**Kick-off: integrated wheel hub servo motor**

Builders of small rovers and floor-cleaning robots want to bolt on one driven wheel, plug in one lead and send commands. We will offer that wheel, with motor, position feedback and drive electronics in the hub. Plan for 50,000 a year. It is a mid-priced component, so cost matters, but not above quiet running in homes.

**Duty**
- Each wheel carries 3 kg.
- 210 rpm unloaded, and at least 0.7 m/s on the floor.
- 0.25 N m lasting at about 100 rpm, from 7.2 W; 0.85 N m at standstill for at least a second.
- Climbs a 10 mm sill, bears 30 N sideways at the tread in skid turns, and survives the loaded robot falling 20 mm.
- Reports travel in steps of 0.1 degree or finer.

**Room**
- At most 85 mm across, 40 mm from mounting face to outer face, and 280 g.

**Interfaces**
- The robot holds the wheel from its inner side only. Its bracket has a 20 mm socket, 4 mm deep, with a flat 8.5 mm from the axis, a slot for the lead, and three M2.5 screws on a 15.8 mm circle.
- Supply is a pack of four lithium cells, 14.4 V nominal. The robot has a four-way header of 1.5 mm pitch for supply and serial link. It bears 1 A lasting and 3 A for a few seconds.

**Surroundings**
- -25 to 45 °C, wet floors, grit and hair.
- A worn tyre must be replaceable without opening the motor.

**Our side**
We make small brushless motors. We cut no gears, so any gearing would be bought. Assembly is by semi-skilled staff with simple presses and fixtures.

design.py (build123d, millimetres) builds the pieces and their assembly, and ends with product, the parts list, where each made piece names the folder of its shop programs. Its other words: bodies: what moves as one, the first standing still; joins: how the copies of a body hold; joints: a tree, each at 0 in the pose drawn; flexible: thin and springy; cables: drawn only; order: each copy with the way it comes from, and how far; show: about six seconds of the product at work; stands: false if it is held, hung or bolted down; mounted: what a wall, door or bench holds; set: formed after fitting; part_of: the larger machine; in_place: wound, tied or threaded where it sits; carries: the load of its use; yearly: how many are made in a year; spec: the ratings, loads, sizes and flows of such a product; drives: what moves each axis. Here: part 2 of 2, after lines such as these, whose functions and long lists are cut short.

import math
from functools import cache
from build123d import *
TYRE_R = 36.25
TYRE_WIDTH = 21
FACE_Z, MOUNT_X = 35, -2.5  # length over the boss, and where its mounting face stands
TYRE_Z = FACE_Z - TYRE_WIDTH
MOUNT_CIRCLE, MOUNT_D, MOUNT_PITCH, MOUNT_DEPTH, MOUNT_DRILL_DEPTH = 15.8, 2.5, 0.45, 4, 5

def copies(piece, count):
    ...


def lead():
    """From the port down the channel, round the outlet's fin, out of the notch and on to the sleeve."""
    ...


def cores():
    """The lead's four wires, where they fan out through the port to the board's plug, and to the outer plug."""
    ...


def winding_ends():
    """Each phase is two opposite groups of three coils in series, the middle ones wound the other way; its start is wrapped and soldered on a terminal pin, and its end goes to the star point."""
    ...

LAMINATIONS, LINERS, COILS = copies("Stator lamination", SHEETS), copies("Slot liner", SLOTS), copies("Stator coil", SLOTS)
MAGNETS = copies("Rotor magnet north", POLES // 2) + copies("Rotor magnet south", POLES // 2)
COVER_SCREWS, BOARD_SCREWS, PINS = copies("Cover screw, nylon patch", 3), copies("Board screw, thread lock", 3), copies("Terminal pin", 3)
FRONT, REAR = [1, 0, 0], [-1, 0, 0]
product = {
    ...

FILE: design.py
    "bodies": {
        "stator": ["Base-1"],
        "wheel": ["Rotor cup-1", "Shaft-1", "Magnet cage-1", *MAGNETS, "Front bearing inner ring-1", "Bearing inner ring-1", "Shim-1", "Circlip-1",
                  "Rear cover-1", "Sealing ring-1", "Encoder ring-1", "Tyre-1", "Face cover-1", *COVER_SCREWS, "Face film-1"],
    },
    "joins": [
        *[[a, b, "glue"] for a, b in zip(LAMINATIONS, LAMINATIONS[1:])],  # self-bonding varnish
        *[[sheet, "Base-1", "glue"] for sheet in LAMINATIONS],  # retaining compound
        ["End insulator-1", LAMINATIONS[0], "glue"], ["End insulator-2", LAMINATIONS[-1], "glue"],  # impregnating varnish, as on the coils and liners
        *[[coil, insulator, "glue"] for coil in COILS for insulator in copies("End insulator", 2)],
        *[[liner, coil, "glue"] for liner, coil in zip(LINERS, COILS)],
        *[[pin, "End insulator-1", "press"] for pin in PINS], *[[pin, "Driver board-1", "solder"] for pin in PINS],
        ["Thermal pad-1", "Driver board-1", "glue"],  # self-adhesive
        ["Board socket-1", "Driver board-1", "solder"], ["Board plug-1", "Board socket-1", "press"],
        ["Bearing outer ring-1", "Base-1", "glue"],  # retaining compound
        ["Front bearing inner ring-1", "Shaft-1", "press"], ["Bearing inner ring-1", "Shaft-1", "press"],
        ["Potting-1", "Base-1", "glue"],
        ["Cable outlet-1", "Base-1", "snap"],  # its bead sits in the groove; the rubber is squeezed all round too
        ["Shaft-1", "Rotor cup-1", "stake"],
        *[[piece, "Rotor cup-1", "glue"] for piece in ("Magnet cage-1", *MAGNETS)],
        ["Rear cover-1", "Rotor cup-1", "press"],  # with a film of sealant
        ["Sealing ring-1", "Rear cover-1", "press"], ["Encoder ring-1", "Rear cover-1", "glue"],
        ["Tyre-1", "Rotor cup-1", "press"],  # stretched on, which adds about 1 to its diameter; drawn unstretched
        ["Face film-1", "Face cover-1", "glue"],  # self-adhesive
    ],
    "joints": [{"name": "spin", "type": "hinge", "on": "stator", "moves": "wheel", "at": [MOUNT_X + TYRE_Z + TYRE_WIDTH / 2, 0, TYRE_R], "axis": [1, 0, 0]}],
    # 2.8 ohms between leads: 3 A from the supply gives 1.02 N m, of which the seal takes 0.015. The winding alone would run at 510 rpm; the controller holds 210.
    "drives": [{"joint": "spin", "by": [COILS[0], MAGNETS[0]], "rated": 0.25, "peak": 0.85, "speed": 210 * 6, "brake": False}],
    # Rails: 14.4 V (10 to 18) from the vehicle by the red and black wires to the socket J1, 0.5 A rated and 3 A locked. The outer plug and the lead bear 1 A lasting:
    #   turning or stalled, the controller allows 3 A for 2 s and then 0.8 A, and a 1.5 A resettable fuse, which holds 0.8 A in the hot hub, backs it. 3.3 V, 45 mA, from the regulator U3 on the board.
    #   The surge clamp holds 29 V at most, and all that lies on the rail bears 30 V.
    # Motor: three MOSFET half bridges (12 A) with gate drivers, shunts under two, by the terminal pins at J2, J3 and J4; star connected.
    #   A normally-on MOSFET from each of these pins to ground shorts the winding while the board has no power.
    # Encoder: Hall sensors U4 and U5 on the board, over the encoder ring, to the converter of U1; the angle counts from where the wheel stood at power-up.
    # Thermistor: RT1, coupled to a coil by the thermal pad, to U1, which switches off at 100 C.
    # Commands: UART by the white and yellow wires. Braking is electric, and shorts the winding when the rail passes 19 V; the vehicle's stop button cuts the 14.4 V.
    "cables": [lead(), *cores(), *winding_ends()],
    "order": [
        {"put": ["Base-1"]},
        {"group": "wound stator", "steps": [
            {"put": LAMINATIONS[:1]},
            *[{"put": [sheet], "from": FRONT, "travel": 5} for sheet in LAMINATIONS[1:]],
            {"put": ["End insulator-1"], "from": REAR, "travel": 5},
            {"put": LINERS, "from": FRONT, "travel": 12},
            {"put": ["End insulator-2"], "from": FRONT, "travel": 5},
            {"put": PINS, "from": REAR, "travel": 5},
            {"put": COILS[::2], "in_place": "wound"},
            {"put": COILS[1::2], "in_place": "wound"}]},
        {"put": ["@wound stator"], "from": FRONT, "travel": 20},
        {"put": ["Insulating washer-1"], "from": REAR, "travel": 20},
        {"group": "board", "steps": [
            {"put": ["Driver board-1"]},
            {"put": ["Board socket-1"], "from": REAR, "travel": 5},
            {"put": ["Thermal pad-1"], "from": FRONT, "travel": 5}]},
        {"put": ["@board"], "from": REAR, "travel": 20},
        {"put": BOARD_SCREWS, "from": REAR, "travel": 20},  # then the three pins are soldered, from the open side
        {"put": ["Wave washer-1"], "from": FRONT, "travel": 10},
        {"group": "rotor", "steps": [
            {"put": ["Rotor cup-1"]},
            {"put": ["Shaft-1"], "from": REAR, "travel": 20},
            {"put": ["Front bearing outer ring-1", "Front bearing inner ring-1"], "from": REAR, "travel": 20},
            {"put": ["Magnet cage-1"], "from": REAR, "travel": 20},
            {"put": MAGNETS, "from": REAR, "travel": 20}]},
        {"put": ["@rotor"], "from": FRONT, "travel": 25},  # in a guide, because the magnets pull hard
        {"put": ["Bearing outer ring-1", "Bearing inner ring-1"], "from": REAR, "travel": 25},  # by its inner ring up to the shaft's step, with the shaft's head on the anvil
        {"put": ["Shim-1"], "from": REAR, "travel": 20},
        {"put": ["Circlip-1"], "from": REAR, "travel": 20},
        # The lead comes finished and tested. Its small plug goes up the chamber, out of the port and into the socket, and the lead is laid in the channel.
        {"put": ["Board plug-1"], "from": REAR, "travel": 5},
        {"put": ["Potting-1"], "in_place": "poured"},  # and the board is lacquered
        {"group": "back", "steps": [
            {"put": ["Rear cover-1"]},
            {"put": ["Sealing ring-1"], "from": FRONT, "travel": 12},
            {"put": ["Encoder ring-1"], "from": FRONT, "travel": 12}]},
        {"put": ["@back"], "from": REAR, "travel": 20},  # over the lead, which still hangs straight, and over a thin sleeve on the boss for the seal's lip
        {"put": ["Cable outlet-1"], "from": REAR, "travel": 15},  # against the silicone while this is soft; its fin bends the lead into the notch
        {"put": ["Tyre-1"], "from": FRONT, "travel": 25},
        {"put": ["Face cover-1"], "from": FRONT, "travel": 10},
        {"put": COVER_SCREWS, "from": FRONT, "travel": 10},
        {"put": ["Face film-1"], "from": FRONT, "travel": 10},
        {"put": ["Cable sleeve-1"], "from": [0, 0, 1], "travel": 10},  # shrunk on the lead by its maker
        {"put": ["Plug-1"], "from": [0, 0, 1], "travel": 10},  # crimped on it likewise
        # At the final test the controller steps the free wheel round once each way, and stores the Hall sensors' gains and their offset from the poles.
        # With the wheel held, it stores what each sensor picks up from the winding for an ampere; in use it takes this off the readings.
    ],
    "show": [{"move": {"spin": 720}, "seconds": 2.5}, {"move": {"spin": 630}, "seconds": 0.8}, {"move": {"spin": 540}, "seconds": 0.8}, {"move": {"spin": 0}, "seconds": 2}],
    "carries": [{"on": ["Tyre-1"], "newtons": 30, "way": [0, 0, 1]}],
    "stands": False,
    "mounted": ["Base-1"],
    "part_of": "small mobile robot",
    "spec": {"grams": 274, "volts": 14.4, "watts": 7.2, "rpm": 210, "celsius": [-25, 45],
             "loads": [{"joint": "spin", "newton_metres": 0.85}, {"on": "Tyre-1", "newtons": 30, "way": FRONT, "at": [MOUNT_X + TYRE_Z + TYRE_WIDTH / 2, 0, 0]}],  # the second: a skid turn
             "mates": [["Base-1", f"PCD {MOUNT_CIRCLE}"]]},
}
